## Background
We supply machine builders, who fit our products into their own welding cells. They need a floor-mounted six-axis robot arm for MIG/MAG welding of steel frames and brackets. It works among clamps and fixtures, close to spatter. The cell builder supplies the controller, welding source and fences.

## Goals
- Reach 1,800 mm from the first axis to the wrist centre, with a 6 kg payload, torch included.
- Carry load moments of 12 N·m about axes four and five and 6 N·m about axis six, and twice the static load in an emergency stop.
- Turn at 110°/s or more on the three main axes and 220°/s on the wrist axes.
- Swing at least 140° each way about the vertical.
- With the torch fitted, tilt it 60° up and 80° down from the forearm's line, and roll it 200° each way.
- Repeat a position within ±0.1 mm.
- Pass the wrist, and the 400 mm of arm behind its centre, through a 230 mm gap between clamps.
- Let a fitter reset every axis to zero on site with simple gauges.

## Constraints
- 300 robots a year.
- At most 270 kg, with feeder, wire and torch.
- Foot: four M16 bolts on a 280 mm square. Tool face: ISO 9409-1-63-4-M6.
- The arm carries a 6.5 kg wire feeder and a wire spool 274 mm across, 100 mm wide, with a 52 mm bore. The wire guide at the spool must survive a 150 N pull by hand.
- The torch cable is 20 mm across and must not swing out beside the wrist.
- Welding current is 350 A at 35% duty, and must stay out of bearings and encoders.
- All axes hold when power fails. The three main axes have mechanical ends of travel.
- Electrical parts are protected to IP54.

**Design reasoning**

## What the load does at full stretch

The shoulder is loaded most with both links level and in line. With estimated masses for lower arm, elbow, feeder with loom, forearm, wrist and payload, the static moment is (18 × 0.37 + 21 × 0.81 + 10 × 0.64 + 11 × 1.45 + 5 × 1.68 + 6 × 1.82) × 9.81 ≈ 640 N·m. At the elbow it is (21 × 0.07 + 11 × 0.71 + 5 × 0.94 + 6 × 1.08 − 10 × 0.10) × 9.81 ≈ 190 N·m. The feeder sits behind the elbow axis, so it helps there. These 53 kg also lie about 0.16 m above the elbow axis, which adds 53 × 0.16 × 9.81 ≈ 83 N·m at right angles. With the forearm tilted down until their common centre is level with the axis, the elbow needs √(190² + 83²) ≈ 210 N·m and the shoulder about 660.

An emergency stop doubles these figures. The payload then pushes on the flange with 6 × 2 × 9.81 ≈ 120 N.

The links are 738 mm from shoulder to elbow, then 880 mm along and 150 mm up to the wrist centre. The shoulder stands 170 mm ahead of the first axis. Reach is 170 + 738 + √(880² + 150²) = 1,801 mm. A lower arm of 730 mm would leave it 7 mm short, and saves only about 4 N·m at J2.

## Getting a torch cable and a wrist through a narrow gap

| Question | Chosen | Rejected | Why it loses |
|---|---|---|---|
| Torch cable | through the last axis | beside the wrist | it swings out and catches clamps |
| Wrist support | one side arm, 204.5 mm overall | fork | a second arm must clear the 57.5 mm housing radius: 147 + 57.5 + 2 + 30 ≈ 237 mm, over the gap |
| Wrist motors | in the forearm's nose | behind the elbow, on nested shafts | two 0.8 kg motors load the elbow by only 10 N·m; nested shafts add bearings and play |
| First-axis motor | beside a hollow reducer | on the axis | it blocks the harness |
| Welding cable | outside the first axis | up the middle | a 33 mm harness and a 16 mm cable do not fit a 38 mm bush |

The cable sets the size of the sixth gear. A size 20 strain wave gear has a 21 mm bore, which leaves no room for a liner round a 20 mm cable. Size 25 has 29 mm and takes a liner of 26 mm bore. The price is a housing 115 mm across. A flared acetal bell with a 24 mm throat leads the cable in, clear of the liner's edge.

## Six drives

| Axis | Drive | Static need, N·m | Rated / peak, N·m | Speed, °/s |
|---|---|---|---|---|
| J1 | 2 kW, spur stage 21:78, hollow cycloidal 32.5:1 | none | 490 / 1,225 | 149 |
| J2 | 2 kW, cycloidal 121:1 | 660 | 780 / 1,900 | 125 |
| J3 | 750 W, cycloidal 121:1 | 210 | 231 / 560 | 149 |
| J4 | 200 W, belt 34:48, strain wave 80:1 | about 21 | 34 / 74 | 314 |
| J5 | 150 W, belt 30:48, strain wave 80:1 | about 15 | 22 / 43 | 245 |
| J6 | 150 W, belt 24:36, mitre pair, spur 25:48, strain wave 30:1 | 6 | 14 / 34 | 415 |

J2's motor gives 7.7 × 121 × 0.84 ≈ 780 N·m. J6 loses much to seal drag: (0.48 × 1.5 × 1.92 × 0.93 − 0.66) × 30 × 0.75 ≈ 14 N·m. J1 lifts nothing. Against about 105 kg·m² at full stretch, its peak torque reaches full speed in roughly 0.2 s.

J6's drive passes through the hollow J5 gear on an 8 mm shaft. Bending J5 therefore also turns J6's train, and the controller must correct for it.

## An arm that stands beside its own plane

The lower arm lies wholly to the robot's right. The J2 and J3 motors sit on the left, coaxial with their joints, and the reducers' own main bearings carry the offset load. At its slim upper end the arm is a box of about 114 × 53 mm with 8 mm walls. Even J2's full peak torque gives 1,900,000 / 64,000 ≈ 30 MPa there, and somewhat more once the rounded corners are allowed for; sand-cast A356-T6 yields at 165 MPa or more.

The J4 gear sits at the elbow. A 38 × 4 mm steel tube carries its torque forward to a bearing at the roll seam. At 34 N·m the tube twists 34,000 × 392 / (80,000 × 125,000) = 0.0013 rad, or 0.08°. I accept that for a slim forearm, 108 mm across.

## Pieces at 300 a year

This volume pays for foundry patterns and jigs, but hardly for die-casting tools.

| Pieces | Material | Process and what it asks |
|---|---|---|
| Base | cast iron | sand cast, milled, reducer seat ground; 1.5° draft, 3 mm stock |
| Turret | ductile iron | sand cast round a cable-pocket core, milled, seats ground |
| Lower arm, elbow housing, side arm, wrist body | aluminium A356, delivered as T6 | sand cast, milled |
| Rear cover | aluminium A356 | sand cast, rim and tail milled |
| Bearing ring, roll barrel, J6 housing | aluminium 6061-T6 | turned, drilled |
| Tool flange, J4 adapter | steel C45 | turned, drilled |
| Gears and shafts made in-house | 42CrMo4 | turned; teeth hobbed and induction hardened |
| Torque tube and hubs | S355 | tube sawn, hubs turned; welded, then the hubs ground in line |
| Spool bracket, mast | S355 | laser cut, bent |
| Feeder and media brackets | S235 | laser cut, bent |
| Caps, vent plate | aluminium 5052-H32 | laser cut |

The J2 and J3 motor pilots run right through their webs, so each is ground in line with its reducer's seat. Diamond pins only clock the parts that pilots centre.

Motors, reducers, bearings, belts, seals, feeder and torch are bought.

## Keeping cables alive

Six motor and encoder cables go once round the inside of the base and rise loose through the J1 sleeve. About 900 mm of them shares the 160° of twist. The arm's two cables continue in a 28 mm conduit with free loops at J2 and J3. They end in a terminal box behind the elbow. Four thin leads reach the wrist through the J4 gear and the torque tube.

Welding current, gas and feeder control plug into a bracket on the turret and climb in the open air. The feeder stands on four 16 mm insulators, and the torch has an insulated flange.

## Building and servicing it

The J1 gear is screwed under the turret, and the two go onto the base together. The cable sleeve follows from below. Next come the J1 and J2 drives and the lower arm. The elbow is built with its J3 and J4 drives on the bench and hung on the arm. Side arm, wrist, cables, covers and welding equipment follow.

The rear cover draws off backward after four screws, and its leads slip out of a slot. Eight screws open the side cover over both wrist belts. A 6 mm pin sets zero on J1 to J3, and a two-pin gauge across each seam does so on J4 to J6.

## Verdicts, and where I gave something up

| Target | Verdict |
|---|---|
| Reach 1,800 mm | met: 1,801 mm |
| 6 kg and load moments | met by rated torque on estimated masses, except on J3: 210 of 231 N·m is too close to call, so its load must be weighed and J3 tested, and a larger motor fitted if it falls short |
| Twice the load in a stop | met by peak torque: J2 1,320 of 1,900 N·m, J3 420 of 560, J5 30 of 43 |
| Speeds | met: 125°/s at the slowest main axis, 245°/s at the slowest wrist axis |
| Swing 140° | met as drawn: 160° each way; J1's shock absorbers must be sized to leave 140° |
| Torch tilt and roll | met: 70° up, 90° down, 220° of roll on J6; with J4's 18° that makes 238°, and the cable allows the two 240° together |
| ±0.1 mm | to be tested |
| 230 mm gap | met with J4 near zero: 204.5 mm |
| Zero on site | met by reamed holes at every joint; the two-pin gauge isn't in the model yet |
| 270 kg | not shown: 244 kg, estimated, with a part-used spool; wound to the rim it adds about 10 kg, so a robot must be weighed with a full one |
| Foot and tool face | met: four M16 on a 280 mm square, four M6 on a 63 mm circle |
| Feeder and spool carried | met: the feeder is in the load sums, and the turret's holder fits the 274 × 100 mm spool |
| 150 N on the wire guide | met: with the pull at the top of the conduit's sleeve, 150 × 503 / 341 ≈ 221 MPa, against 355 MPa for S355 |
| Cable not beside the wrist | not shown, even with J4 held within 18° of zero: the cable enters on the last axis, but with J4 rolled its arc leans out to one side; as drawn, its 34 mm sleeve rides 125 mm above the forearm's axis and would pass the wrist's 57.5 mm side at about 19°, while at 18° it reaches 125 × sin 18° + 17 ≈ 56 mm; how far a real cable leans is to be tested, and J4's limit narrowed to suit |
| 350 A at 35% | met by the ratings of socket, 70 mm² cable and torch: 350 × √0.35 ≈ 207 A steady; feeder, torch cable and the insulation that guards bearings and encoders to be tested |
| Hold without power | six brakes fitted; holding to be tested |
| Ends of travel | missed on J1 and J3, whose buffers are too short; stops are fitted 2° past each range, and full-speed impact is to be tested |
| IP54 | to be tested, also in the base, which has a breather drain and a bedded foot |
| Spatter | to be tested on the torch cable's rubber sleeve |

- The J1 stop is the hardest case. At full stretch it meets ½ × 105 × 2.6² ≈ 355 J from the links, and the motor's rotor adds to that, with only 9 mm of polyurethane. Even squeezed flat, that means 355 / 0.009 ≈ 39,000 N on average, so J1 needs shock absorbers with a longer stroke, sized for links, rotor and motor torque. They may take 20° of the swing, about 60 mm at the peg.
- J3 brings about ½ × 18 × 2.6² ≈ 61 J to a pad of 13 × 18 × 8 mm. Squeezed flat, that is 61 / 0.008 ≈ 7,600 N, or 33 MPa, so J3 needs larger buffers. J2's 40 mm buffers still need their own sum.
- The rear cover is vented, but the base must stay shut: an open weep notch would let dust in to the battery board. The base therefore drains through an M20 breather drain rated IP66, low in the connector box's side, and its foot is bedded in sealant. About 9 mm of water can stand below the drain's bore, well under the sockets and the board.
- The torch cable cuts J5 from 130° each way to 70° up and 90° down, and J4 from 190° each way to 18°.
- Folded far back, the elbow could hit the turret. The controller therefore limits J3 to 90° up when J2 is more than 30° back. It must also keep the torch off the base. The cell builder, who supplies it, has yet to confirm these limits.

The model that follows doesn't have J1's shock absorbers or J3's larger buffers yet; they must be sized, placed and fitted before release.

design.py (build123d, millimetres) builds the pieces and their assembly, and ends with product, the parts list, where each made piece names the folder of its shop programs. Its other words: bodies: what moves as one, the first standing still; joins: how the copies of a body hold; joints: a tree, each at 0 in the pose drawn; couples: gears, screws, belts and cables; cables: drawn only; order: each copy with the way it comes from, and how far; show: about six seconds of the product at work; stands: false if it is held, hung or bolted down; mounted: what a wall, door or bench holds; yearly: how many are made in a year; spec: the ratings, loads, sizes and flows of such a product; drives: what moves each axis; tools: tool points with their payload. Part 1 of 6:

FILE: design.py
"""Six-axis hollow-wrist arc welding robot: 1,800 mm reach, 6 kg, with feeder, spool and torch."""
import functools
import math
from collections import namedtuple

from build123d import *


# ---------------------------------------------------------------- axes and links
# Each link has X forward, Y to the robot's left and Z up, with the lower arm upright and the forearm level.
PLATE_T = 20
J2_X, J2_Z = 170, 405  # the shoulder, from the J1 axis and the mounting face
ARM_L = 738
J4_Z, FOREARM_L = 150, 880  # the forearm's axis above the elbow; elbow to wrist centre
BASE_HEADING = -90
J2_RANGE, J3_RANGE = (-80, 145), (-145, 75)  # forward and down are positive
J1_POSE, J2_POSE, J3_POSE, J5_POSE = -114, 10, 11, 68
DRAFT, STOCK = 1.5, 3  # of the sand castings
# The foundry delivers the lower arm, elbow housing, side arm and wrist body as A356-T6; their plans leave that treatment out
SLOPE = math.tan(math.radians(DRAFT))
LEAD_IN = 0.5
EDGE_BREAK = 0.3  # on the machined edges that a hand meets; not drawn
SLIP = 0.04  # comes off every made spigot
SEAT_R = 30.01  # 60 m5, for the thin section bearings
FLOAT = 1  # end room of a support bearing's outer ring: the reducer locates the shaft
PILOT_SLIP = 0.02  # h6, on the pilots of the motors and the cycloidal reducers: in H7 seats they hold an input gear within 0.03 of its reducer's axis
# Beside a pilot or a round dowel, a diamond pin only clocks: its lands stand across the line to that one, so their distance may be about 0.1 off each way
DIAMOND_PLAY, DIAMOND_LAND = 0.05, 0.15  # comes off its head; a land's width, by the diameter
DIAMOND_PRESS = 0.02  # goes on its shank: p6, pressed into H7

# ---------------------------------------------------------------- standard sizes
PITCH = {3: 0.5, 4: 0.7, 5: 0.8, 6: 1, 8: 1.25, 10: 1.5, 12: 1.75, 16: 2}
TAP_DRILL = {3: 2.5, 4: 3.3, 5: 4.2, 6: 5, 8: 6.8, 10: 8.5, 12: 10.2, 16: 14}
CLEAR = {3: 3.4, 4: 4.5, 5: 5.5, 6: 6.6, 8: 9, 10: 11, 12: 13.5, 16: 18}
COUNTERBORE = {3: 6, 4: 8, 5: 9.5, 6: 11, 8: 15, 10: 18, 12: 20, 16: 32}
HEAD = {3: 5.5, 4: 7, 5: 8.5, 6: 10, 8: 13, 10: 16, 12: 18, 16: 24}
KEY = {3: 2.5, 4: 3, 5: 4, 6: 5, 8: 6, 10: 8, 12: 10, 16: 14}
POINT, HSS_POINT = 0.182, 0.3  # height of a 140 and of a 118 degree drill point, by its diameter
NORMAL = {"+X": (1, 0, 0), "-X": (-1, 0, 0), "+Y": (0, 1, 0), "-Y": (0, -1, 0), "+Z": (0, 0, 1), "-Z": (0, 0, -1)}
GLANDS, GLAND_PITCH, GLAND_THREAD = {12: (15, 21, 7), 16: (19, 23, 10), 20: (25, 27, 13), 32: (41, 46, 23)}, 1.5, 8  # by thread: flats, height, bore; 32 is the conduit's fitting

Holes = namedtuple("Holes", "kind plane points size depth sunk", defaults=[0])  # kind: tap, tap through, gland, clear, drill, ream, ream to point, ream through
Bore = namedtuple("Bore", "plane steps")  # steps: (diameter, depth) or (diameter, depth, FIT), widest first
FIT = "H7"
Servo = namedtuple("Servo", "frame flange stator brake cap brake_d cap_d pilot pilot_h pcd screw shaft shaft_l key")
Cycloid = namedtuple("Cycloid", "od flange pcd screws screw spigot spigot_l carrier out out_pcd out_screws out_screw gear dowel_at")  # dowel_at: degrees from the first screw
Wave = namedtuple("Wave", "od flange pcd screws body depth out_z length bore shaft out_d out_pcd out_screws out_screw in_d in_pcd screw")
Belt = namedtuple("Belt", "teeth driven driver")


def facing(way, x=0, y=0, z=0):
    """The plane through a point that looks along +X, -Y and so on."""
    return Plane((x, y, z), (0, 1, 0) if way[1] == "X" else (1, 0, 0), NORMAL[way])


def ring(pcd, count, start=0):
    return [(pcd / 2 * math.cos(a), pcd / 2 * math.sin(a)) for a in (math.radians(start + 360 * k / count) for k in range(count))]


def grid(width, height):
    return [(u * width / 2, v * height / 2) for u, v in ((1, 1), (-1, 1), (-1, -1), (1, -1))]


def polar(radius, degrees):
    return ring(2 * radius, 1, degrees)[0]


def sleeve(bore, d, length):
    return [(bore / 2, 0), (d / 2, 0), (d / 2, length), (bore / 2, length)]


def radial(radius, degrees, z):
    """The plane that touches a piece which is turned about Z."""
    return Plane(Rot(0, 0, degrees) * facing("+X", x=radius, z=z).location)


def master_hole(plane):
    """At a wrist axis' zero, two of these stand in line across its seam and take a two-pin gauge."""
    return Holes("ream to point", plane, [(0, 0)], 4, 4)


def carrier_dowel(g, plane):
    """Between the first two screws of a cycloidal reducer's carrier, in a plane that looks toward it."""
    return Holes("ream to point", plane, [polar(g.out_pcd / 2, -180 / g.out_screws)], g.screw, g.screw + 2)


def wave_in(w):
    return w.out_z + 1 - w.length


def belt_centres(belt):
    r1, r2 = (n * BELT_PITCH / math.tau for n in belt[1:])
    free = belt.teeth * BELT_PITCH - math.pi * (r1 + r2)
    return (free + math.sqrt(free**2 - 8 * (r1 - r2) ** 2)) / 4


# ---------------------------------------------------------------- bought drives
SERVO_130 = Servo(130, 14, 150, 198, 233, 108, 74, 110, 6, 145, 8, 22, 55, 8)  # 2 kW, J1 and J2
SERVO_80 = Servo(80, 10, 88, 122, 155, 0, 72, 70, 5, 90, 6, 19, 35, 6)  # 750 W, J3
SERVO_60 = Servo(60, 7, 52, 84, 106, 0, 54, 50, 3, 70, 5, 14, 30, 0)  # 200 W, J4
SERVO_40 = Servo(40, 5, 64, 94, 114, 0, 38, 30, 2.5, 46, 4, 8, 25, 0)  # 150 W, J5 and J6
J2_GEAR = Cycloid(204, 18, 186, 16, 8, 168, 28, 140, 38, 100, 10, 10, 38, 78.75)
J3_GEAR = Cycloid(145, 16, 131, 12, 6, 116, 24, 96, 40, 68, 8, 8, 32, 45)
OVERRUN, MASTER_D = 2, 6  # degrees from a range's end to its buffer; the pin that sets the zero of J1, J2 and J3
WAVE_20 = Wave(95, 8, 84, 12, 74, 25.5, 19, 51.5, 21, 26, 62, 46, 8, 4, 34, 27.5, 3)
WAVE_17 = Wave(84, 7, 74, 12, 64, 28.5, 20, 56.5, 19, 24, 54, 40, 12, 3, 32, 25.5, 3)
WAVE_25 = Wave(115, 9, 102, 12, 90, 27.5, 21, 55.5, 29, 35, 76, 57, 12, 4, 42, 35.5, 4)  # J6: sized by the torch cable that goes through it
WAVE_PILOT = 2.5  # how deep an output face sits in the piece that it carries
J1_RATIO, J2_RATIO, J3_RATIO, J4_RATIO, J5_RATIO, J6_RATIO = 32.5, 121, 121, 80, 80, 30
BELT_PITCH, BELT_W, BELT_LAND, BELT_BACK = 3, 9, 0.38, 0.8  # HTD 3M
GROOVE_W, GROOVE_DEPTH = 2, 1.3
PULLEY_HUB, PULLEY_FACE, PULLEY_FLANGE = 7.5, 10.3, 1.2
PULLEY_MIDDLE = PULLEY_HUB + PULLEY_FLANGE + PULLEY_FACE / 2
J4_BELT, J5_BELT, J6_BELT = Belt(96, 48, 34), Belt(170, 48, 30), Belt(194, 36, 24)  # each steps down
SHAFT_KEY = {8: 3, 14: 5}  # DIN 6885, on the small motors
SLACKEN, TIGHTEN = 5, 1.5  # how far a motor's plate slides each way: the belt goes on over the flanges, and is set with a spring gauge

# ---------------------------------------------------------------- mounting plate and base
PLATE_W, PLATE_FRONT, PLATE_REAR, ANCHOR_EDGE = 360, 195, 250, 18
FOOT_W, FOOT_T, FOOT_CORNER, FOOT_SQUARE = 340, 20, 40, 280  # the foot is bedded in flange sealant
DRUM_R, DRUM_WALL, DRUM_TOP = 159, 10, 213
DECK_UNDER, DECK_SEAT, DECK_TOP = 129, 147, 151
BOX_REAR, BOX_W, BOX_H, BOX_FACE = -230, 232, 150, 13  # connector box
STOP_R, STOP_SEAT, STOP_SHOULDER = 180, 166, 175  # the J1 stop stands in a slot, whose shoulders take the blow
J1_CARRIER_D, J1_CASE_D, J1_FLANGE_D, J1_FLANGE_T, J1_SPIGOT_L = 160, 186, 222, 18, 7  # hollow cycloidal reducer
SLEEVE_D, SLEEVE_BORE, SLEEVE_FLANGE, SLEEVE_TOP = 50, 44, 5, 276
SUMP_D, SUMP_DEPTH = 97, 2  # under the J1 reducer, inside its O-ring
J1_DRAIN_TURN, J1_MASTER_R = -135, 149
PANEL_W, PANEL_H, PANEL_T, PANEL_Z, WINDOW_W, WINDOW_H = 224, 120, 5, 74, 196, 92  # the plate is bedded in flange sealant
BASE_BOLTS = Holes("clear", facing("+Z", z=FOOT_T + 1), grid(FOOT_SQUARE, FOOT_SQUARE), 16, FOOT_T + 2, 2)
BASE_FIXTURE_HOLES = Holes("tap through", facing("+Z", z=DECK_TOP + STOCK), ring(260, 4, 45), 8, 28)  # hold the base down on the mill, and are plugged afterwards
WELL_DRAINS = [Holes("drill", radial(DRUM_R, turn, DECK_TOP + STOCK + 3.5), [(0, 0)], 6.6, 26) for turn in (135, -135)]  # from the well to the outside
BREATHER, BREATHER_SEAT_D = Holes("gland", facing("-Y", -195, -BOX_W / 2 - 2.5, 16), [(0, 0)], 20, 12), 30  # for a breather drain, low in the box's side wall
BASE_DOWELS = Holes("ream through", facing("-Z"), [(156, 92), (156, -92)], 12, FOOT_T + 1)
BASE_UNDER = Bore(facing("-Z", z=DECK_UNDER - 4), [(150, 4), (SLEEVE_D + 3.2, 6.6)])  # the second step holds the sleeve's O-ring
BASE_SEAT = Bore(facing("+Z", z=DECK_TOP + STOCK), [(230, STOCK), (J1_CARRIER_D, DECK_TOP + STOCK - DECK_SEAT, FIT), (SUMP_D, DECK_TOP + STOCK - DECK_SEAT + SUMP_DEPTH), (SLEEVE_D, DECK_TOP + STOCK - DECK_UNDER + 1, FIT)])
J1_CARRIER_HOLES = Holes("clear", facing("-Z", z=DECK_UNDER), ring(120, 8, 22.5), 10, DECK_SEAT - DECK_UNDER)
J1_CARRIER_DOWEL = Holes("ream", facing("+Z", z=DECK_SEAT), [(60, 0)], 10, 10)
J1_DRAIN_TAP = Holes("tap", facing("-Z", z=DECK_UNDER), [polar(45, J1_DRAIN_TURN)], 8, 9, DECK_SEAT - DECK_UNDER - 1)  # old grease leaves by a tube to the connector plate
BASE_MASTER = Holes("ream", facing("+Z", z=DRUM_TOP), [(0, -J1_MASTER_R)], MASTER_D, 10)
DRUM_SCREW_Z = 32
DRUM_TAP = Holes("tap through", Plane(Pos(DRUM_R - (DRUM_SCREW_Z - FOOT_T - 2) * SLOPE, 0, DRUM_SCREW_Z) * Rot(0, 90 - DRAFT, 0)), [(0, 0)], 6, DRUM_WALL + 1)
SLEEVE_TAPS = Holes("tap", facing("-Z", z=DECK_UNDER), ring(68, 4), 5, 9)
PANEL_TAPS = Holes("tap", facing("-X", x=BOX_REAR, z=PANEL_Z), grid(PANEL_W - 14, PANEL_H - 14), 5, 8)
STOP_TAPS = Holes("tap", facing("+Z", x=-STOP_R, z=STOP_SEAT), [(0, 20), (0, -20)], 10, 17)
PLATE_TAPS = Holes("tap through", facing("+Z"), BASE_BOLTS.points, 16, PLATE_T)
PLATE_DOWELS = BASE_DOWELS._replace(plane=facing("+Z"), depth=PLATE_T)
PLATE_ANCHORS = Holes("clear", facing("+Z"), [(x, s * (PLATE_W / 2 - ANCHOR_EDGE)) for x in (PLATE_FRONT - ANCHOR_EDGE, ANCHOR_EDGE - PLATE_REAR) for s in (1, -1)], 16, PLATE_T)  # in the corners, clear of the foot
PLATE_OUTLINE = [(PLATE_FRONT, -PLATE_W / 2, 15), (PLATE_FRONT, PLATE_W / 2, 15), (-PLATE_REAR, PLATE_W / 2, 15), (-PLATE_REAR, -PLATE_W / 2, 15)]
STOP_W, STOP_L, STOP_H = 65, 30, 46
STOP_SLOT = (-STOP_R - 30, -STOP_R + 21.5, -STOP_W / 2 - 0.05, STOP_W / 2 + 0.05, 6)
PEG_D, PEG_L, PEG_PILOT, J1_BUFFER_D = 28, 20, 12, 46
STOP_HOLES = Holes("clear", facing("+Z", z=STOP_H), STOP_TAPS.points, 10, STOP_H, 11)
STOP_PIN_PROFILE = [(CLEAR[12] / 2, -PEG_PILOT), ((PEG_D - SLIP) / 2, -PEG_PILOT, -0.5), ((PEG_D - SLIP) / 2, PEG_L, -1), (CLEAR[12] / 2, PEG_L)]
SLEEVE_L = SLEEVE_TOP - DECK_UNDER
SLEEVE_PROFILE = [(SLEEVE_BORE / 2, -SLEEVE_FLANGE, -0.5), (38.5, -SLEEVE_FLANGE, -0.5), (38.5, 0, -0.5), ((SLEEVE_D - SLIP) / 2, 0), ((SLEEVE_D - SLIP) / 2, SLEEVE_L, -1.5), (SLEEVE_BORE / 2, SLEEVE_L, -0.5)]
SLEEVE_HOLES = Holes("clear", facing("-Z", z=-SLEEVE_FLANGE), SLEEVE_TAPS.points, 5, SLEEVE_FLANGE)
PANEL = facing("-X", x=BOX_REAR, z=PANEL_Z)
SOCKET_AT, SOCKET_CUT, SOCKET_SCREWS, SOCKET_IN = [(-76, 0), (-16, 0), (44, 0)], (35, 65), grid(32, 83), 14  # bulkhead housings of size 10 B: encoders, J3 to J6, J1 and J2
LEVERS_W, LEVERS_L = 57, 116  # over the locking levers, and the pegs of the hood that they hold
EARTH_AT, HARNESS_POST_AT, DRAIN_AT, GAS_D = (85, -28), (14, -20), (85, 26), 14
HARNESS_POST_L, HARNESS_TIE_AT, HARNESS_R, HEX_10_R = 120, 108, 16.5, 5.78
HARNESS_POST_TAP = Holes("tap through", Plane.XY.offset(PANEL_T), [HARNESS_POST_AT], 6, PANEL_T)
SOCKET_TAPS = Holes("tap through", Plane.XY.offset(PANEL_T), [(u + du, v + dv) for u, v in SOCKET_AT for du, dv in SOCKET_SCREWS], 4, PANEL_T)
LUG_T, LUG_REACH, LUG_L = 0.8, 9, 12
EARTH_TAP = Holes("tap through", Plane.XY.offset(PANEL_T), [EARTH_AT], 5, PANEL_T)
BOARD_L, BOARD_W, BOARD_T, BOARD_HOLES, BOARD_POST = 90, 60, 1.6, grid(80, 50), 10
CELL_AT, CELL_HOLES = [(-26, -2, 0), (26, -20, 180)], [(2.75, 6), (49.23, -6)]  # two AA holders and their screw holes
BOARD_SEAT = facing("-Z", x=-170, z=DECK_UNDER + 5)  # four bosses under the box's roof
BOARD_TAPS = Holes("tap", BOARD_SEAT, [(v, u) for u, v in BOARD_HOLES], 3, 7)

# ---------------------------------------------------------------- turret
DISC_R, DISC_Z, DISC_RIM, DISC_TOP = 163, 215, 229, 256
BARREL_R, BARREL_RECESS, CHEEK_Y = 111, 98, 90
J2_MOTOR_Y, J2_CASE_Y = 22, -54
J1_MODULE, J1_TEETH, J1_PINION_TEETH = 2, 78, 21
J1_MOTOR_X, J1_MOTOR_Z = -J1_MODULE * (J1_TEETH + J1_PINION_TEETH) / 2, 284
J1_GEAR_Z, J1_GEAR_W, J1_BEARING_Z, J1_SEAL_Z, POCKET_FLOOR = 226, 16, 246, 258, 272
J1_INPUT_D, J1_INPUT_BORE, J1_INPUT_PCD = 110, 54, 100  # the screws stand outside the centre gear's bearing, which is pressed on first
EYE_X, EYE_Y, EYE_Z, EYE_TURN = 96, -26, 519, 30
SHELF_Z, SHELF_PAD = 260, (-125, -45, 130)  # the spool bracket's seat: rear, front and left edge
J1_MOTOR_SEAT, SHELF_SEAT = (-82, 66, -82, 76, 10), (SHELF_PAD[0] - 10, SHELF_PAD[1] + 6, 71, 140, 10)
MEDIA_PAD, MEDIA_SEAT = (-135, -38, -140), (-145, -32, -150, -71, 10)  # opposite it, for the media bracket and the buffer post
# The lower arm's own flanks meet J2's buffers: one on a post behind, one on a cast lug in front
J2_BUFFER_D, J2_BUFFER_L, J2_BUFFER_WEB, BUFFER_POST_AT, BUFFER_POST_L = 50, 40, 8, (-68, -112), 67
ARM_AT_STOP = Pos(J2_X, 0, J2_Z) * Rot(0, J2_RANGE[1] + OVERRUN, 0)
LUG_SEAT, LUG_FROM, LUG_TO, LUG_Y = Vector(75 + J2_BUFFER_L, -122, 122), 92, 160, -152  # as the arm stands there
LUG_TAP = Holes("tap", Plane(ARM_AT_STOP * Pos(LUG_SEAT) * Rot(0, 0, DRAFT) * facing("-X").location), [(0, 0)], 10, 20)
BUFFER_POST_TAP = Holes("tap", facing("+Z", z=SHELF_Z), [BUFFER_POST_AT], 10, 18)
BUFFER_POST_PROFILE = [(CLEAR[10] / 2, 0), (J2_BUFFER_D / 2, 0, -0.5), (J2_BUFFER_D / 2, BUFFER_POST_L, -0.5), (CLEAR[10] / 2, BUFFER_POST_L)]
UPRIGHT = [(-45, 222), (79, 469), (J2_X, J2_Z), (212, 304), (130, 222)]
# The room over the cable sleeve is shut: a cast hatch carries a gland plate for the J1 and J2 motors' leads, and a fitting in the far wall anchors the arm's conduit
POCKET_ROOF = 358
TURRET_POCKET = [(-7, POCKET_FLOOR, 4), (128, POCKET_FLOOR, 8), (128, 296, 8), (78, 335, 30), (60, POCKET_ROOF, 8), (36, POCKET_ROOF, 6)]
HATCH_Z, HATCH_L, HATCH_W, HATCH_WINDOW, GLAND_PLATE_T = 370, 64, 92, (52, 70), 5  # the plate is bedded in flange sealant
HATCH_SEAT = (-HATCH_L / 2 - 12, HATCH_L / 2 + 2, -HATCH_W / 2 - 10, HATCH_W / 2 + 10, 10)
HATCH_TAPS = Holes("tap", facing("+Z", z=HATCH_Z), grid(40, 81), 4, 9)
MOTOR_LEAD_EXITS = Holes("gland", Plane.XY.offset(GLAND_PLATE_T), grid(27, 28), 16, GLAND_PLATE_T)  # J2 power, J2 encoder, J1 power, J1 encoder
TURRET_CENTRE = Bore(facing("-Z", z=DISC_Z), [(J1_CASE_D, J1_SPIGOT_L + 1, FIT), (166, J1_BEARING_Z - 2 - DISC_Z), (78, J1_BEARING_Z + 10 + FLOAT - DISC_Z, FIT), (72, J1_SEAL_Z + 8 - DISC_Z, FIT), (54, J1_MOTOR_Z + 2 - DISC_Z)])
J1_MOTOR_BORE = Bore(facing("+Z", x=J1_MOTOR_X, z=J1_MOTOR_Z), [(SERVO_130.pilot, 7, FIT), (52, 62)])
J1_CASE_TAPS = Holes("tap", facing("-Z", z=DISC_Z), ring(204, 8, 22.5), 8, 16)
J1_MOTOR_TAPS = Holes("tap", J1_MOTOR_BORE.plane, ring(SERVO_130.pcd, 4, 45), 8, 18)
TURRET_FIXTURE_HOLES = Holes("tap through", facing("-Z", z=DISC_Z), [(-14, 130), (36, 126), (-20, -130)], 8, 34)  # hold it down on the mill, and are plugged afterwards
J1_CASE_DOWEL = Holes("ream", facing("-Z", z=DISC_Z), [(102, 0)], 8, 12)
TURRET_MASTER = Holes("ream through", facing("-Z", z=DISC_Z), [(0, J1_MASTER_R)], MASTER_D, 24)
STOP_PIN_SEAT = Bore(facing("-Z", x=STOP_R, z=DISC_Z), [(PEG_D, PEG_PILOT, FIT)])
STOP_PIN_TAP = Holes("tap", STOP_PIN_SEAT.plane.offset(-PEG_PILOT), [(0, 0)], 12, 21)
# The motor's pilot goes right through the web, so that it is ground in line with the reducer's seat; J3 is the same
J2_MOTOR_BORE = Bore(facing("+Y", J2_X, J2_MOTOR_Y + STOCK + 1, J2_Z), [(184, STOCK + 1), (SERVO_130.pilot, J2_MOTOR_Y + STOCK + 3, FIT)])
J2_CASE_BORE = Bore(facing("-Y", J2_X, J2_CASE_Y, J2_Z), [(J2_GEAR.spigot, J2_GEAR.spigot_l + 3, FIT)])
J2_MOTOR_TAPS = Holes("tap", facing("+Y", J2_X, J2_MOTOR_Y, J2_Z), ring(SERVO_130.pcd, 4, 45), 8, 18)
J2_CASE_TAPS = Holes("tap", J2_CASE_BORE.plane, ring(J2_GEAR.pcd, J2_GEAR.screws, 90 - J2_GEAR.dowel_at), 8, 20)
J2_CASE_DOWEL = Holes("ream", J2_CASE_BORE.plane, [polar(J2_GEAR.pcd / 2, 90)], J2_GEAR.screw, 12)
J2_DRAIN_TAP = Holes("tap", J2_MOTOR_TAPS.plane, [(0, 78)], 6, 9, 46)  # the grease comes through the reducer from the arm's hub
J1_GREASE = Holes("tap through", facing("+Z", z=DISC_TOP - 4), [(-16, -78)], 6, 8)  # fill, over the centre gear; the drain is in the base
J1_GREASE_SPOTS = [Bore(facing("+Z", x, y, DISC_TOP + 2), [(16, 6)]) for x, y in J1_GREASE.points]
LOOM_ANCHOR, ANCHOR_SEAT_D = Holes("gland", facing("-Y", 40, J2_CASE_Y, 322), [(0, 0)], 32, 13), 50
EYE_TAP = Holes("tap", facing("+Z", z=EYE_Z), [(EYE_X, EYE_Y)], 12, 23)
SHELF_TAPS = Holes("tap", facing("+Z", z=SHELF_Z), [(-60, 113), (-110, 113), (-85, 88)], 8, 16)
MEDIA_TAPS = SHELF_TAPS._replace(points=[(-118, -131), (-118, -109)])
J1_GEAR_PROFILE = [(J1_INPUT_BORE / 2, 0, -0.5), (J1_INPUT_D / 2, 0), (J1_INPUT_D / 2, -3, -0.5), (J1_INPUT_D / 2 + 6, -3, -0.5), (J1_INPUT_D / 2 + 6, 0), (J1_MODULE * (J1_TEETH + 2) / 2, 0), (J1_MODULE * (J1_TEETH + 2) / 2, J1_GEAR_W), (32.5, J1_GEAR_W), (32.5, J1_BEARING_Z - J1_GEAR_Z), (SEAT_R, J1_BEARING_Z - J1_GEAR_Z), (SEAT_R, J1_BEARING_Z + 10 - J1_GEAR_Z, -0.5), (J1_INPUT_BORE / 2, J1_BEARING_Z + 10 - J1_GEAR_Z, -0.5)]
J1_GEAR_HOLES = Holes("clear", facing("+Z", z=J1_GEAR_W), ring(J1_INPUT_PCD, 6), 4, J1_GEAR_W, 6)
PINION_W, PINION_L, PINION_Z = 20, 38, J1_GEAR_Z - 2
J1_PINION_PROFILE = [(11, 0, -0.5), (J1_MODULE * (J1_PINION_TEETH + 2) / 2, 0), (J1_MODULE * (J1_PINION_TEETH + 2) / 2, PINION_W), (18, PINION_W), (18, PINION_L, -0.5), (11, PINION_L, -0.5)]
KEYWAY_W, KEYWAY_TO = 8, 14.3
J1_PINION_TAP = Holes("tap through", facing("-X", x=-18, z=29), [(0, 0)], 6, 8)

# ---------------------------------------------------------------- lower arm
ARM_FACE, ARM_SEAT, ARM_PARTING, ARM_WALL = -88, -92, -116, 8
# height, half depth, far side, near side, far and near corner radius
ARM_ROWS = [(0, 80, -150, -98, 20, 14), (130, 74, -156, -101, 22, 14), (215, 69, -157.5, -101, 23, 14), (280, 66, -158, -88, 24, 14), (450, 62, -154, -88, 24, 14), (620, 57, -141, -88, 20, 14), (730, 58, -133, -94, 16, 14)]  # the last row lies inside the head's hub
FOOT_HUB_R, FOOT_HUB_Y, HEAD_HUB_R, HEAD_HUB_Y = 100, -156, 72, -138
ARM_J2_SEAT = Bore(facing("+Y", y=ARM_FACE), [(J2_GEAR.carrier, ARM_FACE - ARM_SEAT, FIT)])
ARM_J3_SEAT = Bore(facing("+Y", y=ARM_FACE, z=ARM_L), [(J3_GEAR.carrier, ARM_FACE - ARM_SEAT, FIT)])
FOOT_WEB, HEAD_WEB = 18, 14
ARM_J2_POCKET = Bore(facing("-Y", y=FOOT_HUB_Y), [(122, ARM_SEAT - FOOT_WEB - FOOT_HUB_Y)])
ARM_J3_POCKET = Bore(facing("-Y", y=HEAD_HUB_Y, z=ARM_L), [(86, ARM_SEAT - HEAD_WEB - HEAD_HUB_Y)])
ARM_J2_HOLES = Holes("clear", facing("-Y", y=ARM_SEAT - FOOT_WEB), ring(J2_GEAR.out_pcd, J2_GEAR.out_screws), J2_GEAR.out_screw, FOOT_WEB)
ARM_J3_HOLES = Holes("clear", facing("-Y", y=ARM_SEAT - HEAD_WEB, z=ARM_L), ring(J3_GEAR.out_pcd, J3_GEAR.out_screws), J3_GEAR.out_screw, HEAD_WEB)
# Grease goes in at the hubs' centres, through a port in each cap, and leaves on the motor's side of the reducer
J2_FILL_TAP, J3_FILL_TAP = (Holes("tap through", holes.plane, [(0, 0)], 6, holes.depth) for holes in (ARM_J2_HOLES, ARM_J3_HOLES))
GREASE_PORT_D = 20
FOOT_CAP_D, HEAD_CAP_D, CAP_T = 150, 110, 2  # bedded in flange sealant
FOOT_CAP_TAPS = Holes("tap", ARM_J2_POCKET.plane, ring(FOOT_CAP_D - 14, 4, 45), 4, 7)
HEAD_CAP_TAPS = Holes("tap", ARM_J3_POCKET.plane, ring(HEAD_CAP_D - 12, 4, 45), 4, 7)
J3_STOP_PIN = Holes("ream to point", facing("+Y", y=ARM_FACE, z=ARM_L), [(0, J3_GEAR.pcd / 2)], 16, 37)
J3_STOP_MIDDLE = 90 + sum(J3_RANGE) / 2  # of the steel arc whose buffers it meets; the case's dowel clocks the arc too
J3_STOP_REACH, J3_STOP_INNER, J3_STOP_SCREWS, STOP_T = 180 - (J3_RANGE[1] - J3_RANGE[0]) / 2 - OVERRUN, 58, 4, 18
PAD_FROM, PAD_W, PAD_T = 57.5, 13, 8
ARM_J2_DOWEL, ARM_J3_DOWEL = carrier_dowel(J2_GEAR, facing("+Y", y=ARM_SEAT)), carrier_dowel(J3_GEAR, facing("+Y", y=ARM_SEAT, z=ARM_L))
# At zero a pin goes through the arm into the reducer's case, opposite its dowel
J2_MASTER = Holes("ream through", ARM_J2_SEAT.plane, [(0, J2_GEAR.pcd / 2)], MASTER_D, 62)
J3_MASTER = Holes("ream through", ARM_J3_SEAT.plane, [polar(J3_GEAR.pcd / 2, 180 - J3_STOP_MIDDLE)], MASTER_D, 54)
CLAMP_Y, CLAMP_Z, CLAMP_SPAN, LOOM_D = -160, (260, 520), 76, 28  # saddles for the loom and, beside it, the welding lines
CLAMP_TAPS = Holes("tap", facing("-Y", y=CLAMP_Y), [(s * CLAMP_SPAN / 2, z) for z in CLAMP_Z for s in (1, -1)], 5, 9)

# ---------------------------------------------------------------- elbow housing and rear cover
SEAM_X, MOUTH_X, TAIL_X, TUBE_R, ELBOW_WALL, COVER_WALL = -62, 412, -325, 54, 6, 5
GASKET_T, GASKET_GAP = 2, 1.6  # a seam strip, as the cover is vented; the tie posts' length sets the squeeze
J3_BOSS_R, J3_MOTOR_Y, J3_CASE_Y = 80, 45, -52
# x, then the top, side and bottom corner as y, z of its centre, and the corners' radius
SEAM_ROW = (63, 183, 63, 128, 33, 30, 22)
TUBE_ROW = (0, J4_Z, 0, J4_Z, 0, J4_Z, TUBE_R)
ELBOW_ROWS = [(SEAM_X - 6, *SEAM_ROW), (30, 58, 181, 58, 130, 28, 44, 24), (90, 36, 170, 36, 140, 12, 98, 33), (150, 12, 156, 12, 147, 3, 134, 46), (220, *TUBE_ROW), (MOUTH_X + 6, *TUBE_ROW)]
COVER_ROWS = [(TAIL_X - STOCK, 56, 164, 56, 124, 48, 122, 12), (TAIL_X + 2, 56, 164, 56, 124, 48, 122, 19), (TAIL_X + 12, 56, 165, 56, 124, 47, 118, 22), (-270, 57, 168, 57, 125, 36, 70, 22), (-232, 58, 171, 58, 126, 29, 36, 22), (-150, 60, 177, 60, 127, 31, 33, 22), (SEAM_X + 1, *SEAM_ROW)]
FEEDER_PAD_Z, FEEDER_PAD = 212, (-52, 36, 44)  # rear, front, half width
J3_MOTOR_BORE = Bore(facing("+Y", y=J3_MOTOR_Y + 30), [(150, 30), (SERVO_80.pilot, J3_MOTOR_Y + 32, FIT)])
J3_CASE_BORE = Bore(facing("-Y", y=J3_CASE_Y - 24), [(150, 24), (J3_GEAR.spigot, 24 + J3_GEAR.spigot_l + 3, FIT)])
J3_MOTOR_TAPS = Holes("tap", facing("+Y", y=J3_MOTOR_Y), ring(SERVO_80.pcd, 4, 45), 6, 14)
J3_CASE_TAPS = Holes("tap", facing("-Y", y=J3_CASE_Y), ring(J3_GEAR.pcd, J3_GEAR.screws, J3_STOP_MIDDLE - J3_GEAR.dowel_at), 6, 16)
J3_CASE_DOWEL = Holes("ream", J3_CASE_TAPS.plane, [polar(J3_GEAR.pcd / 2, J3_STOP_MIDDLE)], J3_GEAR.screw, 10)
J3_DRAIN_TAP = Holes("tap", J3_MOTOR_TAPS.plane, [(0, 50)], 6, 10, 56)  # through the floor of the cast grease pocket
BOSS_SCREW_Y, BOSS_SCREW_TURN = -42, 192
BOSS_TAP = Holes("tap", Plane(Rot(0, BOSS_SCREW_TURN, 0) * Pos(0, BOSS_SCREW_Y, J3_BOSS_R + BOSS_SCREW_Y * SLOPE) * Rot(DRAFT, 0, 0)), [(0, 0)], 5, 7.5)
SEAM = facing("-X", x=SEAM_X, z=J4_Z)
SEAM_DROP = 103  # the face ends at the J3 boss
J4_BORE = Bore(SEAM, [(WAVE_20.body, 18, FIT)])
J4_TAPS = Holes("tap", SEAM, ring(WAVE_20.pcd, WAVE_20.screws), 3, 9)
J4_MOTOR_DROP, J4_PLATE_X, J4_PLATE_T = belt_centres(J4_BELT), -122, 5
J4_POST_TAPS = Holes("tap", SEAM, [(s * 42, v) for s in (1, -1) for v in (50, 78)], 5, 10)
TIE_TAPS = Holes("tap", SEAM, [(s * 58, v) for s in (1, -1) for v in (-16, 26)], 6, 11)
COVER_DOWELS = Holes("ream", SEAM, [(71, 4), (-71, 4)], 6, 9)
MOUTH_BORE = Bore(facing("+X", x=MOUTH_X, z=J4_Z), [(84, 7, FIT)])
MOUTH_TAPS = Holes("tap", MOUTH_BORE.plane, ring(96, 6), 4, 11)
FEEDER_PAD_TAPS = Holes("tap through", facing("+Z", z=FEEDER_PAD_Z), [(x, y) for x in (-16, 22) for y in (30, -30)], 6, 17)
LOOP_D, LOOP_RADII, LOOP_Z, LOOP_LEGS = 6, [15, 15, 40, 40, 40, 15], 330, [(384, 18), (440, 0)]
LOOP_PATH = [(*LOOP_LEGS[0], 188), (*LOOP_LEGS[0], LOOP_Z - 20), (340, -8, LOOP_Z - 8), (272, 66, LOOP_Z), (352, 152, LOOP_Z), (432, 80, LOOP_Z - 8), (*LOOP_LEGS[1], LOOP_Z - 20), (*LOOP_LEGS[1], 192)]
LOOP_PAD = (372, 396, 190, 212, 5)  # cast at its rear foot: from, to, bottom, top, corners
LOOP_SEAT = Holes("drill", facing("+Z", z=LOOP_PAD[3]), LOOP_LEGS[:1], LOOP_D + 0.1, 25)
DRESS_POST_L, DRESS_BOSS_D = 35, 18  # two posts on the forearm's back, for tying down hoses
DRESS_TAPS = Holes("tap", facing("+Z", z=201), [(134, 0), (190, 0)], 6, 10)
DRESS_SPOTS = [Bore(Plane(DRESS_TAPS.plane.location * Pos(x, y, 5)), [(13, 5)]) for x, y in DRESS_TAPS.points]
TAIL = facing("-X", x=TAIL_X, z=J4_Z)
TIE_D, VENT_W, VENT_H, VENT_T, VENT_DROP = 10, 132, 58, 2, 5
VENT_HOLES = [(group + 7 * i, VENT_DROP + 7 * j + 3.5 * (i % 2) - 1.75) for group in (-34, 0, 34) for i in (-1, 0, 1) for j in range(-2, 3)]
VENT_HOLE_D, VENT_WINDOW = 4, (96, 44)  # the vents are in a plate on the cast tail
COVER_TIE_HOLES = Holes("drill", TAIL, TIE_TAPS.points, TIE_D + 0.2, 9)
COVER_DOWEL_HOLES = Holes("ream", facing("+X", x=SEAM_X - GASKET_GAP, z=J4_Z), [(u, -v) for u, v in COVER_DOWELS.points], 6, 8)
COVER_NOTCH_R = J3_BOSS_R + 3
# The loom crosses the lower arm's plane in a rigid spout, above the elbow, where the arm never comes; its lip is threaded for the conduit's gland
SPOUT_X, SPOUT_Y, SPOUT_Z, SPOUT_L, SPOUT_D, SPOUT_FLANGE_D, SPOUT_FLANGE_T, SPOUT_MOUTH, SPOUT_LIP = 20, -86, 160, 64, 42, 62, 6, LOOM_ANCHOR.size, GLAND_THREAD
LOOM_ENTRY = Bore(facing("-Y", SPOUT_X, SPOUT_Y - STOCK, SPOUT_Z), [(SPOUT_FLANGE_D + 8, STOCK), (SPOUT_MOUTH, 24)])
SPOUT_TAPS = Holes("tap through", LOOM_ENTRY.plane.offset(-STOCK), ring(52, 4, 45), 4, 18)
SPOUT_PROFILE = [(18.5, 0, -1), (SPOUT_FLANGE_D / 2, 0, -0.5), (SPOUT_FLANGE_D / 2, SPOUT_FLANGE_T, -0.5), (SPOUT_D / 2, SPOUT_FLANGE_T), (SPOUT_D / 2, SPOUT_L, -1), (SPOUT_MOUTH / 2, SPOUT_L), (SPOUT_MOUTH / 2, SPOUT_L - SPOUT_LIP), (18.5, SPOUT_L - SPOUT_LIP)]
SPOUT_HOLES = Holes("clear", Plane.XY.offset(SPOUT_FLANGE_T), SPOUT_TAPS.points, 4, SPOUT_FLANGE_T)
SPOUT_TIE_AT, WELD_CABLE_D = 54, 16
LOOM_PASSAGE = Holes("drill", SEAM, [(-56, -36)], 24, 20)  # on through the rear wall: no cable is threaded through the cover
FLANK = Plane(Pos(-94, 58.6, 41.85) * Rot(-107, 0, 0))  # the cover's sloping side, behind the J3 motor
J3_LEAD_EXIT = Holes("drill", FLANK.offset(3), [(0, 0)], 20, 14)
LEAD_SLOT_W = 9  # from there to the rim: the leads slip out sideways as the cover is drawn off
TIE_L = SEAM_X - TAIL_X
TIE_PROFILE = [(0, -10), (3, -10, -0.6), (3, -2), (2.3, -2), (2.3, 0), (TIE_D / 2, 0), (TIE_D / 2, TIE_L, -0.5), (0, TIE_L)]
TIE_TAP = Holes("tap", Plane.XY.offset(TIE_L), [(0, 0)], 5, 11)
TIE_CROSS_HOLE = Holes("drill", facing("+X", x=TIE_D / 2, z=TIE_L - 30), [(0, 0)], 4, TIE_D)
J4_PLATE_OUTLINE = [(-33, -33, 5), (33, -33, 5), (50, -14, 5), (50, 62, 5), (-50, 62, 5), (-50, -14, 5)]
J4_PLATE_SLOTS = [(u, J4_MOTOR_DROP - v) for u, v in J4_POST_TAPS.points]
J4_PLATE_TAPS = Holes("tap through", Plane.XY.offset(J4_PLATE_T), ring(SERVO_60.pcd, 4, 45), 5, J4_PLATE_T)
JUNCTION_TAPS = Holes("tap through", Plane.XY.offset(J4_PLATE_T), [(40, 56), (-40, 56)], 5, J4_PLATE_T)
# The arm's two cables end in a terminal box behind J4; from there each motor has a power lead and an encoder lead
JUNCTION_FRONT, JUNCTION_DEEP, JUNCTION_W, JUNCTION_LOW, JUNCTION_TOP, JUNCTION_WALL = -187, 55, 100, 108, 184, 4
JUNCTION_FLOOR, JUNCTION_BACK = facing("+X", x=JUNCTION_FRONT), facing("-X", x=JUNCTION_FRONT - JUNCTION_DEEP)
JUNCTION_HOLES = Holes("clear", JUNCTION_FLOOR, [(u, J4_Z - J4_MOTOR_DROP + v) for u, v in JUNCTION_TAPS.points], 5, JUNCTION_WALL)
ARM_POWER_ENTRY, ARM_ENCODER_ENTRY = (Holes("gland", JUNCTION_FLOOR, [(-28, z)], size, JUNCTION_WALL) for z, size in ((165, 20), (136, 16)))
WRIST_LEAD_EXITS = Holes("gland", JUNCTION_FLOOR, [(9 + u, J4_Z + v) for u, v in grid(22, 22)], 12, JUNCTION_WALL)
J3_LEAD_EXITS = Holes("gland", facing("-Z", y=39, z=JUNCTION_LOW), [(-225, 0), (-203, 0)], 12, JUNCTION_WALL)
J4_LEAD_EXITS = Holes("gland", JUNCTION_BACK, [(-11, -165), (11, -165)], 12, JUNCTION_WALL)
SMALL_SOCKETS, SMALL_PLUG_D, SMALL_LEADS = [(0, 9), (0, -9)], 15, (5.5, 5)  # power with brake, and encoder; M12 to IEC 61076-2
SMALL_PLUG_THREAD, SMALL_PLUG_NOSE, SMALL_PLUG_BOSS, ELBOW_HIGH, ELBOW_REACH = 12, 7, 4, 11, 22

# ---------------------------------------------------------------- torque tube and roll joint
J4_SEAT_X = SEAM_X - WAVE_20.flange
J4_OUT_X = J4_SEAT_X + WAVE_20.out_z
TORQUE_TUBE_D, TORQUE_TUBE_WALL, TORQUE_TUBE_FROM, TORQUE_TUBE_TO = 38, 4, -16, 376
HUB_SPIGOT_R, HUB_SPIGOT_L = TORQUE_TUBE_D / 2 - TORQUE_TUBE_WALL - 0.1, 20
LINER_D, LINER_SEAT, LINER_BORE, LINER_L = 19, 18.5, 16.5, 76  # the wrist's four leads are drawn through it from the front, bare ends first
ADAPTER_R, ADAPTER_T, ADAPTER_PILOT_D, ADAPTER_PILOT = 36, 16, 32, 4  # takes the output's screws out to a circle that a driver reaches beside the tube
ADAPTER_PROFILE = [(LINER_SEAT / 2, 2, -0.2), (14.5, 2), (14.5, 0), (WAVE_20.out_d / 2, 0), (WAVE_20.out_d / 2, -WAVE_PILOT, -0.5), (ADAPTER_R, -WAVE_PILOT, -0.5), (ADAPTER_R, ADAPTER_T, -0.5), (ADAPTER_PILOT_D / 2, ADAPTER_T, -0.5), (ADAPTER_PILOT_D / 2, ADAPTER_T - ADAPTER_PILOT), (LINER_SEAT / 2, ADAPTER_T - ADAPTER_PILOT)]
ADAPTER_HOLES = Holes("clear", Plane.XY.offset(ADAPTER_T), ring(WAVE_20.out_pcd, WAVE_20.out_screws), 4, ADAPTER_T, ADAPTER_T - 8)
ADAPTER_TAPS = Holes("tap", ADAPTER_HOLES.plane, ring(64, 8, 22.5), 4, 10)
REAR_HUB_L, REAR_HUB_PILOT_R = TORQUE_TUBE_FROM - J4_OUT_X - ADAPTER_T, (ADAPTER_PILOT_D - SLIP) / 2
REAR_HUB_PROFILE = [(11, 0.5 - ADAPTER_PILOT, -1), (REAR_HUB_PILOT_R, 0.5 - ADAPTER_PILOT, -0.5), (REAR_HUB_PILOT_R, 0), (ADAPTER_R, 0), (ADAPTER_R, 8, -0.3), (TORQUE_TUBE_D / 2, 8), (TORQUE_TUBE_D / 2, REAR_HUB_L), (HUB_SPIGOT_R, REAR_HUB_L), (HUB_SPIGOT_R, REAR_HUB_L + HUB_SPIGOT_L, -1), (11, REAR_HUB_L + HUB_SPIGOT_L, -1)]
REAR_HUB_HOLES = Holes("clear", Plane.XY.offset(8), ADAPTER_TAPS.points, 4, 8)
LINER_PROFILE = [(LINER_BORE / 2, 0, -0.5), (LINER_D / 2, 0), (LINER_D / 2, LINER_L - 10.5), ((LINER_SEAT - SLIP) / 2, LINER_L - 10.2), ((LINER_SEAT - SLIP) / 2, LINER_L, -0.3), (LINER_BORE / 2, LINER_L)]
J4_BEARING_X, RING_TO, BARREL_FROM, BARREL_TO, ROLL_R = 420, 455, 457, 575, 53
BARREL_PILOT, BARREL_WEB, BARREL_BORE = 6, 12, 66
FRONT_HUB_SHOULDER, FRONT_HUB_L = J4_BEARING_X - TORQUE_TUBE_TO, BARREL_FROM + BARREL_PILOT - TORQUE_TUBE_TO
FRONT_HUB_PROFILE = [(12, -HUB_SPIGOT_L, -1), (HUB_SPIGOT_R, -HUB_SPIGOT_L, -1), (HUB_SPIGOT_R, 0), (TORQUE_TUBE_D / 2, 0), (TORQUE_TUBE_D / 2, FRONT_HUB_SHOULDER - 20), (32.5, FRONT_HUB_SHOULDER - 6), (32.5, FRONT_HUB_SHOULDER), (SEAT_R, FRONT_HUB_SHOULDER), (SEAT_R, FRONT_HUB_SHOULDER + 12), (30 - SLIP / 2, FRONT_HUB_SHOULDER + 13), (30 - SLIP / 2, FRONT_HUB_L, -1.5), (12, FRONT_HUB_L, -1)]
FRONT_HUB_TAPS = Holes("tap", Plane.XY.offset(FRONT_HUB_L), ring(43, 6), 6, 15)
RING_L, RING_SEAT = RING_TO - MOUTH_X, J4_BEARING_X + 10 + FLOAT - MOUTH_X
RING_PROFILE = [(39, -6, -0.5), (42 - SLIP / 2, -6, -0.5), (42 - SLIP / 2, 0), (TUBE_R, 0, -0.8), (TUBE_R, RING_L, -0.8), (40, RING_L, -0.8), (40, RING_L - 9), (36, RING_L - 9), (36, RING_SEAT), (39, RING_SEAT)]
RING_HOLES = Holes("clear", Plane.XY.offset(RING_L), MOUTH_TAPS.points, 4, RING_L, RING_L - 16)
RING_LOOP_SEAT = Holes("drill", facing("+Y", y=TUBE_R, z=LOOP_LEGS[1][0] - MOUTH_X), [(0, 0)], LOOP_D + 0.1, 13)
BARREL_L = BARREL_TO - BARREL_FROM
BARREL_PROFILE = [(13, BARREL_PILOT, -1), (30, BARREL_PILOT), (30, 0, -0.5), (ROLL_R, 0, -0.8), (ROLL_R, BARREL_L, -0.8), (BARREL_BORE / 2, BARREL_L, -0.8), (BARREL_BORE / 2, BARREL_PILOT + BARREL_WEB), (13, BARREL_PILOT + BARREL_WEB, -1)]
BARREL_HOLES = Holes("clear", Plane.XY.offset(BARREL_PILOT + BARREL_WEB), FRONT_HUB_TAPS.points, 6, BARREL_WEB)
SPIGOT_R, SPIGOT_L = (BARREL_BORE - SLIP) / 2, 6

BARREL_TAPS = Holes("tap", Plane.XY.offset(BARREL_L), [polar(39, angle) for angle in (55, 125, -125, -55)], 6, 14)  # the side arm's screws draw it against this face
BARREL_DOWEL = Holes("ream", BARREL_TAPS.plane, [(42, 0)], 6, 8)
RING_MASTER = master_hole(radial(TUBE_R, 10, RING_L - 16))
BARREL_MASTER = master_hole(radial(ROLL_R, 10, 6))

# ---------------------------------------------------------------- side arm (from the wrist centre)
SIDE_REAR = BARREL_TO - FOREARM_L
NOSE_X, NECK_REAR, NECK_FRONT, SIDE_R, SIDE_POCKET_R, SIDE_WALL = -212, -245, -205, 50, 40, 6
SIDE_INNER, SIDE_RIM, SIDE_OUTER, SIDE_FLOOR = -88, -132, -147, -101
J5_SEAT_Y, J5_MOTOR_X, J6_MOTOR_X, J6_MOTOR_LIFT, WRIST_PLATE_T = -84, -belt_centres(J5_BELT), -belt_centres(J6_BELT), 15, 5
SIDE_SCREW_MOUTH, SIDE_SCREW_GRIP, SIDE_FLANGE_T, SIDE_CORE_R = -160, 38, 12, 26
SIDE_SCREWS = Holes("clear", facing("+X", x=SIDE_SCREW_MOUTH), BARREL_TAPS.points, 6, SIDE_SCREW_MOUTH - SIDE_REAR, SIDE_SCREW_MOUTH - SIDE_REAR - SIDE_SCREW_GRIP)  # down four bosses from the nose's front
SIDE_DOWEL = BARREL_DOWEL._replace(plane=facing("-X", x=SIDE_REAR), depth=9)
SIDE_MASTER = master_hole(facing("+Z", y=-100, z=SIDE_R))
SIDE_FLOOR_TO = J5_MOTOR_X + SLACKEN + 1
J5_BORE = Bore(facing("+Y", y=J5_SEAT_Y + 6), [(96, 6), (WAVE_17.body, 30, FIT)])
J5_TAPS = Holes("tap", facing("+Y", y=J5_SEAT_Y), ring(WAVE_17.pcd, WAVE_17.screws), 3, 10)
WRIST_PLATE_SLOTS = grid(18, 60)
WRIST_PLATE_TAPS = Holes("tap through", Plane.XY.offset(WRIST_PLATE_T), ring(SERVO_40.pcd, 4, 45), 4, WRIST_PLATE_T)
WRIST_PLATE_OUTLINE = [(u, v, 10) for u, v in grid(43, 72)]
SIDE_FLOOR_TAPS = Holes("tap through", facing("-Y", y=SIDE_FLOOR), [(x + u, v) for x in (J5_MOTOR_X, J6_MOTOR_X) for u, v in WRIST_PLATE_SLOTS], 4, 14)
SIDE_COVER_TAPS = Holes("tap", facing("-Y", y=SIDE_RIM), [(NECK_REAR - 45, 0), (45, 0), *[(x, s * 45) for x in (NECK_REAR, NECK_REAR / 2, 0) for s in (1, -1)]], 3, 9)
SIDE_COVER_T, SIDE_COVER_SKIN, SIDE_COVER_EDGE = SIDE_RIM - SIDE_OUTER, 3, 5  # the belts' cover on the far side, bedded in flange sealant
SIDE_COVER_HOLES = Holes("clear", Plane.XY.offset(SIDE_COVER_T), SIDE_COVER_TAPS.points, 3, SIDE_COVER_T, 6)
SMALL_SEAT = 15.99  # 16 M7 in aluminium, for a 688
DRIVEN_W, DRIVEN_PILOT = 10, 3  # the pulleys on the strain wave inputs
DRIVEN_MIDDLE = DRIVEN_W / 2 - DRIVEN_PILOT
J5_BELT_Y = J5_SEAT_Y + wave_in(WAVE_17) - DRIVEN_MIDDLE
DRIVEN_WEB, DRIVEN_R = DRIVEN_W - DRIVEN_PILOT, J4_BELT.driven * BELT_PITCH / math.tau - BELT_LAND
J4_PULLEY_PROFILE = [(WAVE_20.bore / 2, 0), (WAVE_20.in_d / 2, 0), (WAVE_20.in_d / 2, -DRIVEN_PILOT, -0.3), (DRIVEN_R, -DRIVEN_PILOT), (DRIVEN_R, DRIVEN_WEB), (WAVE_20.bore / 2, DRIVEN_WEB)]  # bored as the reducer is, to run clear of the liner's free end
J5_PULLEY_PROFILE = [(6.8, 0), (WAVE_17.in_d / 2, 0), (WAVE_17.in_d / 2, -DRIVEN_PILOT, -0.3), (DRIVEN_R, -DRIVEN_PILOT), (DRIVEN_R, DRIVEN_WEB), (SMALL_SEAT / 2, DRIVEN_WEB, -0.3), (SMALL_SEAT / 2, DRIVEN_WEB - 5), (6.8, DRIVEN_WEB - 5)]
J4_PULLEY_HOLES = Holes("clear", Plane.XY.offset(DRIVEN_WEB), ring(WAVE_20.in_pcd, 6), 3, DRIVEN_WEB)
J5_PULLEY_HOLES = J4_PULLEY_HOLES._replace(points=ring(WAVE_17.in_pcd, 6), sunk=3.5)

# ---------------------------------------------------------------- wrist (X along the last axis)
KNUCKLE_R, KNUCKLE_FACE, KNUCKLE_SKIRT = 47, -22, -81
J5_OUT_Y = J5_SEAT_Y + WAVE_17.out_z
HOUSING_R = WAVE_25.od / 2
LID_TOP, LID_X, J6_SEAT_X, END_RING_T, FLANGE_X = 41, 55, 104, 9, 140
J6_MODULE, J6_TEETH, J6_PINION_TEETH, BEVEL_TEETH, BEVEL_BACK = 1, 48, 25, 20, 19
BEVEL_Y = -J6_MODULE * (J6_TEETH + J6_PINION_TEETH) / 2
SHAFT_D, SMALL_BEARING_D, SMALL_BEARING_W = 8, 16, 5  # 688-2RS, sealed and greased for life
J6_OUT_X, J6_IN_X = J6_SEAT_X + WAVE_25.out_z, J6_SEAT_X + wave_in(WAVE_25)
UPPER_BEARING_X, LOWER_BEARING_X, CHAMBER_R, CHAMBER_SHIFT = 24, LID_X - SMALL_BEARING_W, 13, 8
# Each mitre gear stands on a shim pack, chosen for the backlash. A wave washer on each shaft takes up the stack's scatter, and loads its bearings the way that the teeth push
SHIM_T, SHIM_D, WAVE_WASHER_H = 0.5, 10, 0.9  # the cross pulley is set to this working height with a gauge
PINION_WASHER, CROSS_WASHER = (12.8, 15.6, 0.2), (8.2, 10.6, 0.15)  # bore, outside, sheet
KNUCKLE_CAP_D = 62
KNUCKLE_BORE = Bore(facing("-Y", y=KNUCKLE_SKIRT), [(86, J5_SEAT_Y + WAVE_17.flange + 4 - KNUCKLE_SKIRT), (66, J5_OUT_Y - WAVE_PILOT - KNUCKLE_SKIRT), (WAVE_17.out_d, J5_OUT_Y - KNUCKLE_SKIRT, FIT), (26, J5_OUT_Y + 2 - KNUCKLE_SKIRT), (13, 28)])
CROSS_BEARING_BORE = Bore(facing("+Y", y=BEVEL_Y - BEVEL_BACK), [(SMALL_SEAT, SMALL_BEARING_W, FIT)])
KNUCKLE_CAP_SEAT = Bore(facing("+Y", y=KNUCKLE_FACE + 4), [(KNUCKLE_CAP_D + 2, 4)])
KNUCKLE_HOLES = Holes("clear", facing("+Y", y=KNUCKLE_FACE), ring(WAVE_17.out_pcd, WAVE_17.out_screws)[2:-1], 3, KNUCKLE_FACE - J5_OUT_Y, KNUCKLE_FACE - J5_OUT_Y - 7)
KNUCKLE_CAP_TAPS = Holes("tap", KNUCKLE_HOLES.plane, ring(53, 4, 45), 3, 7)
LID = facing("+X", x=LID_X)
J6_SEAL_D, J6_SEAL_W, BELL_D, BELL_FROM, BELL_FLANGE = 47, 7, 42, 33, 2.5
BELL_TO = LID_X - J6_SEAL_W
LID_SEAL_BORE = Bore(LID, [(J6_SEAL_D, J6_SEAL_W + BELL_FLANGE, FIT), (BELL_D, LID_X - BELL_FROM + 4, FIT)])
BEVEL_SHAFT_BORE = Bore(facing("+X", LID_X, BEVEL_Y), [(SMALL_BEARING_D, LID_X - UPPER_BEARING_X + WAVE_WASHER_H, FIT), (13, LID_X - 12)])
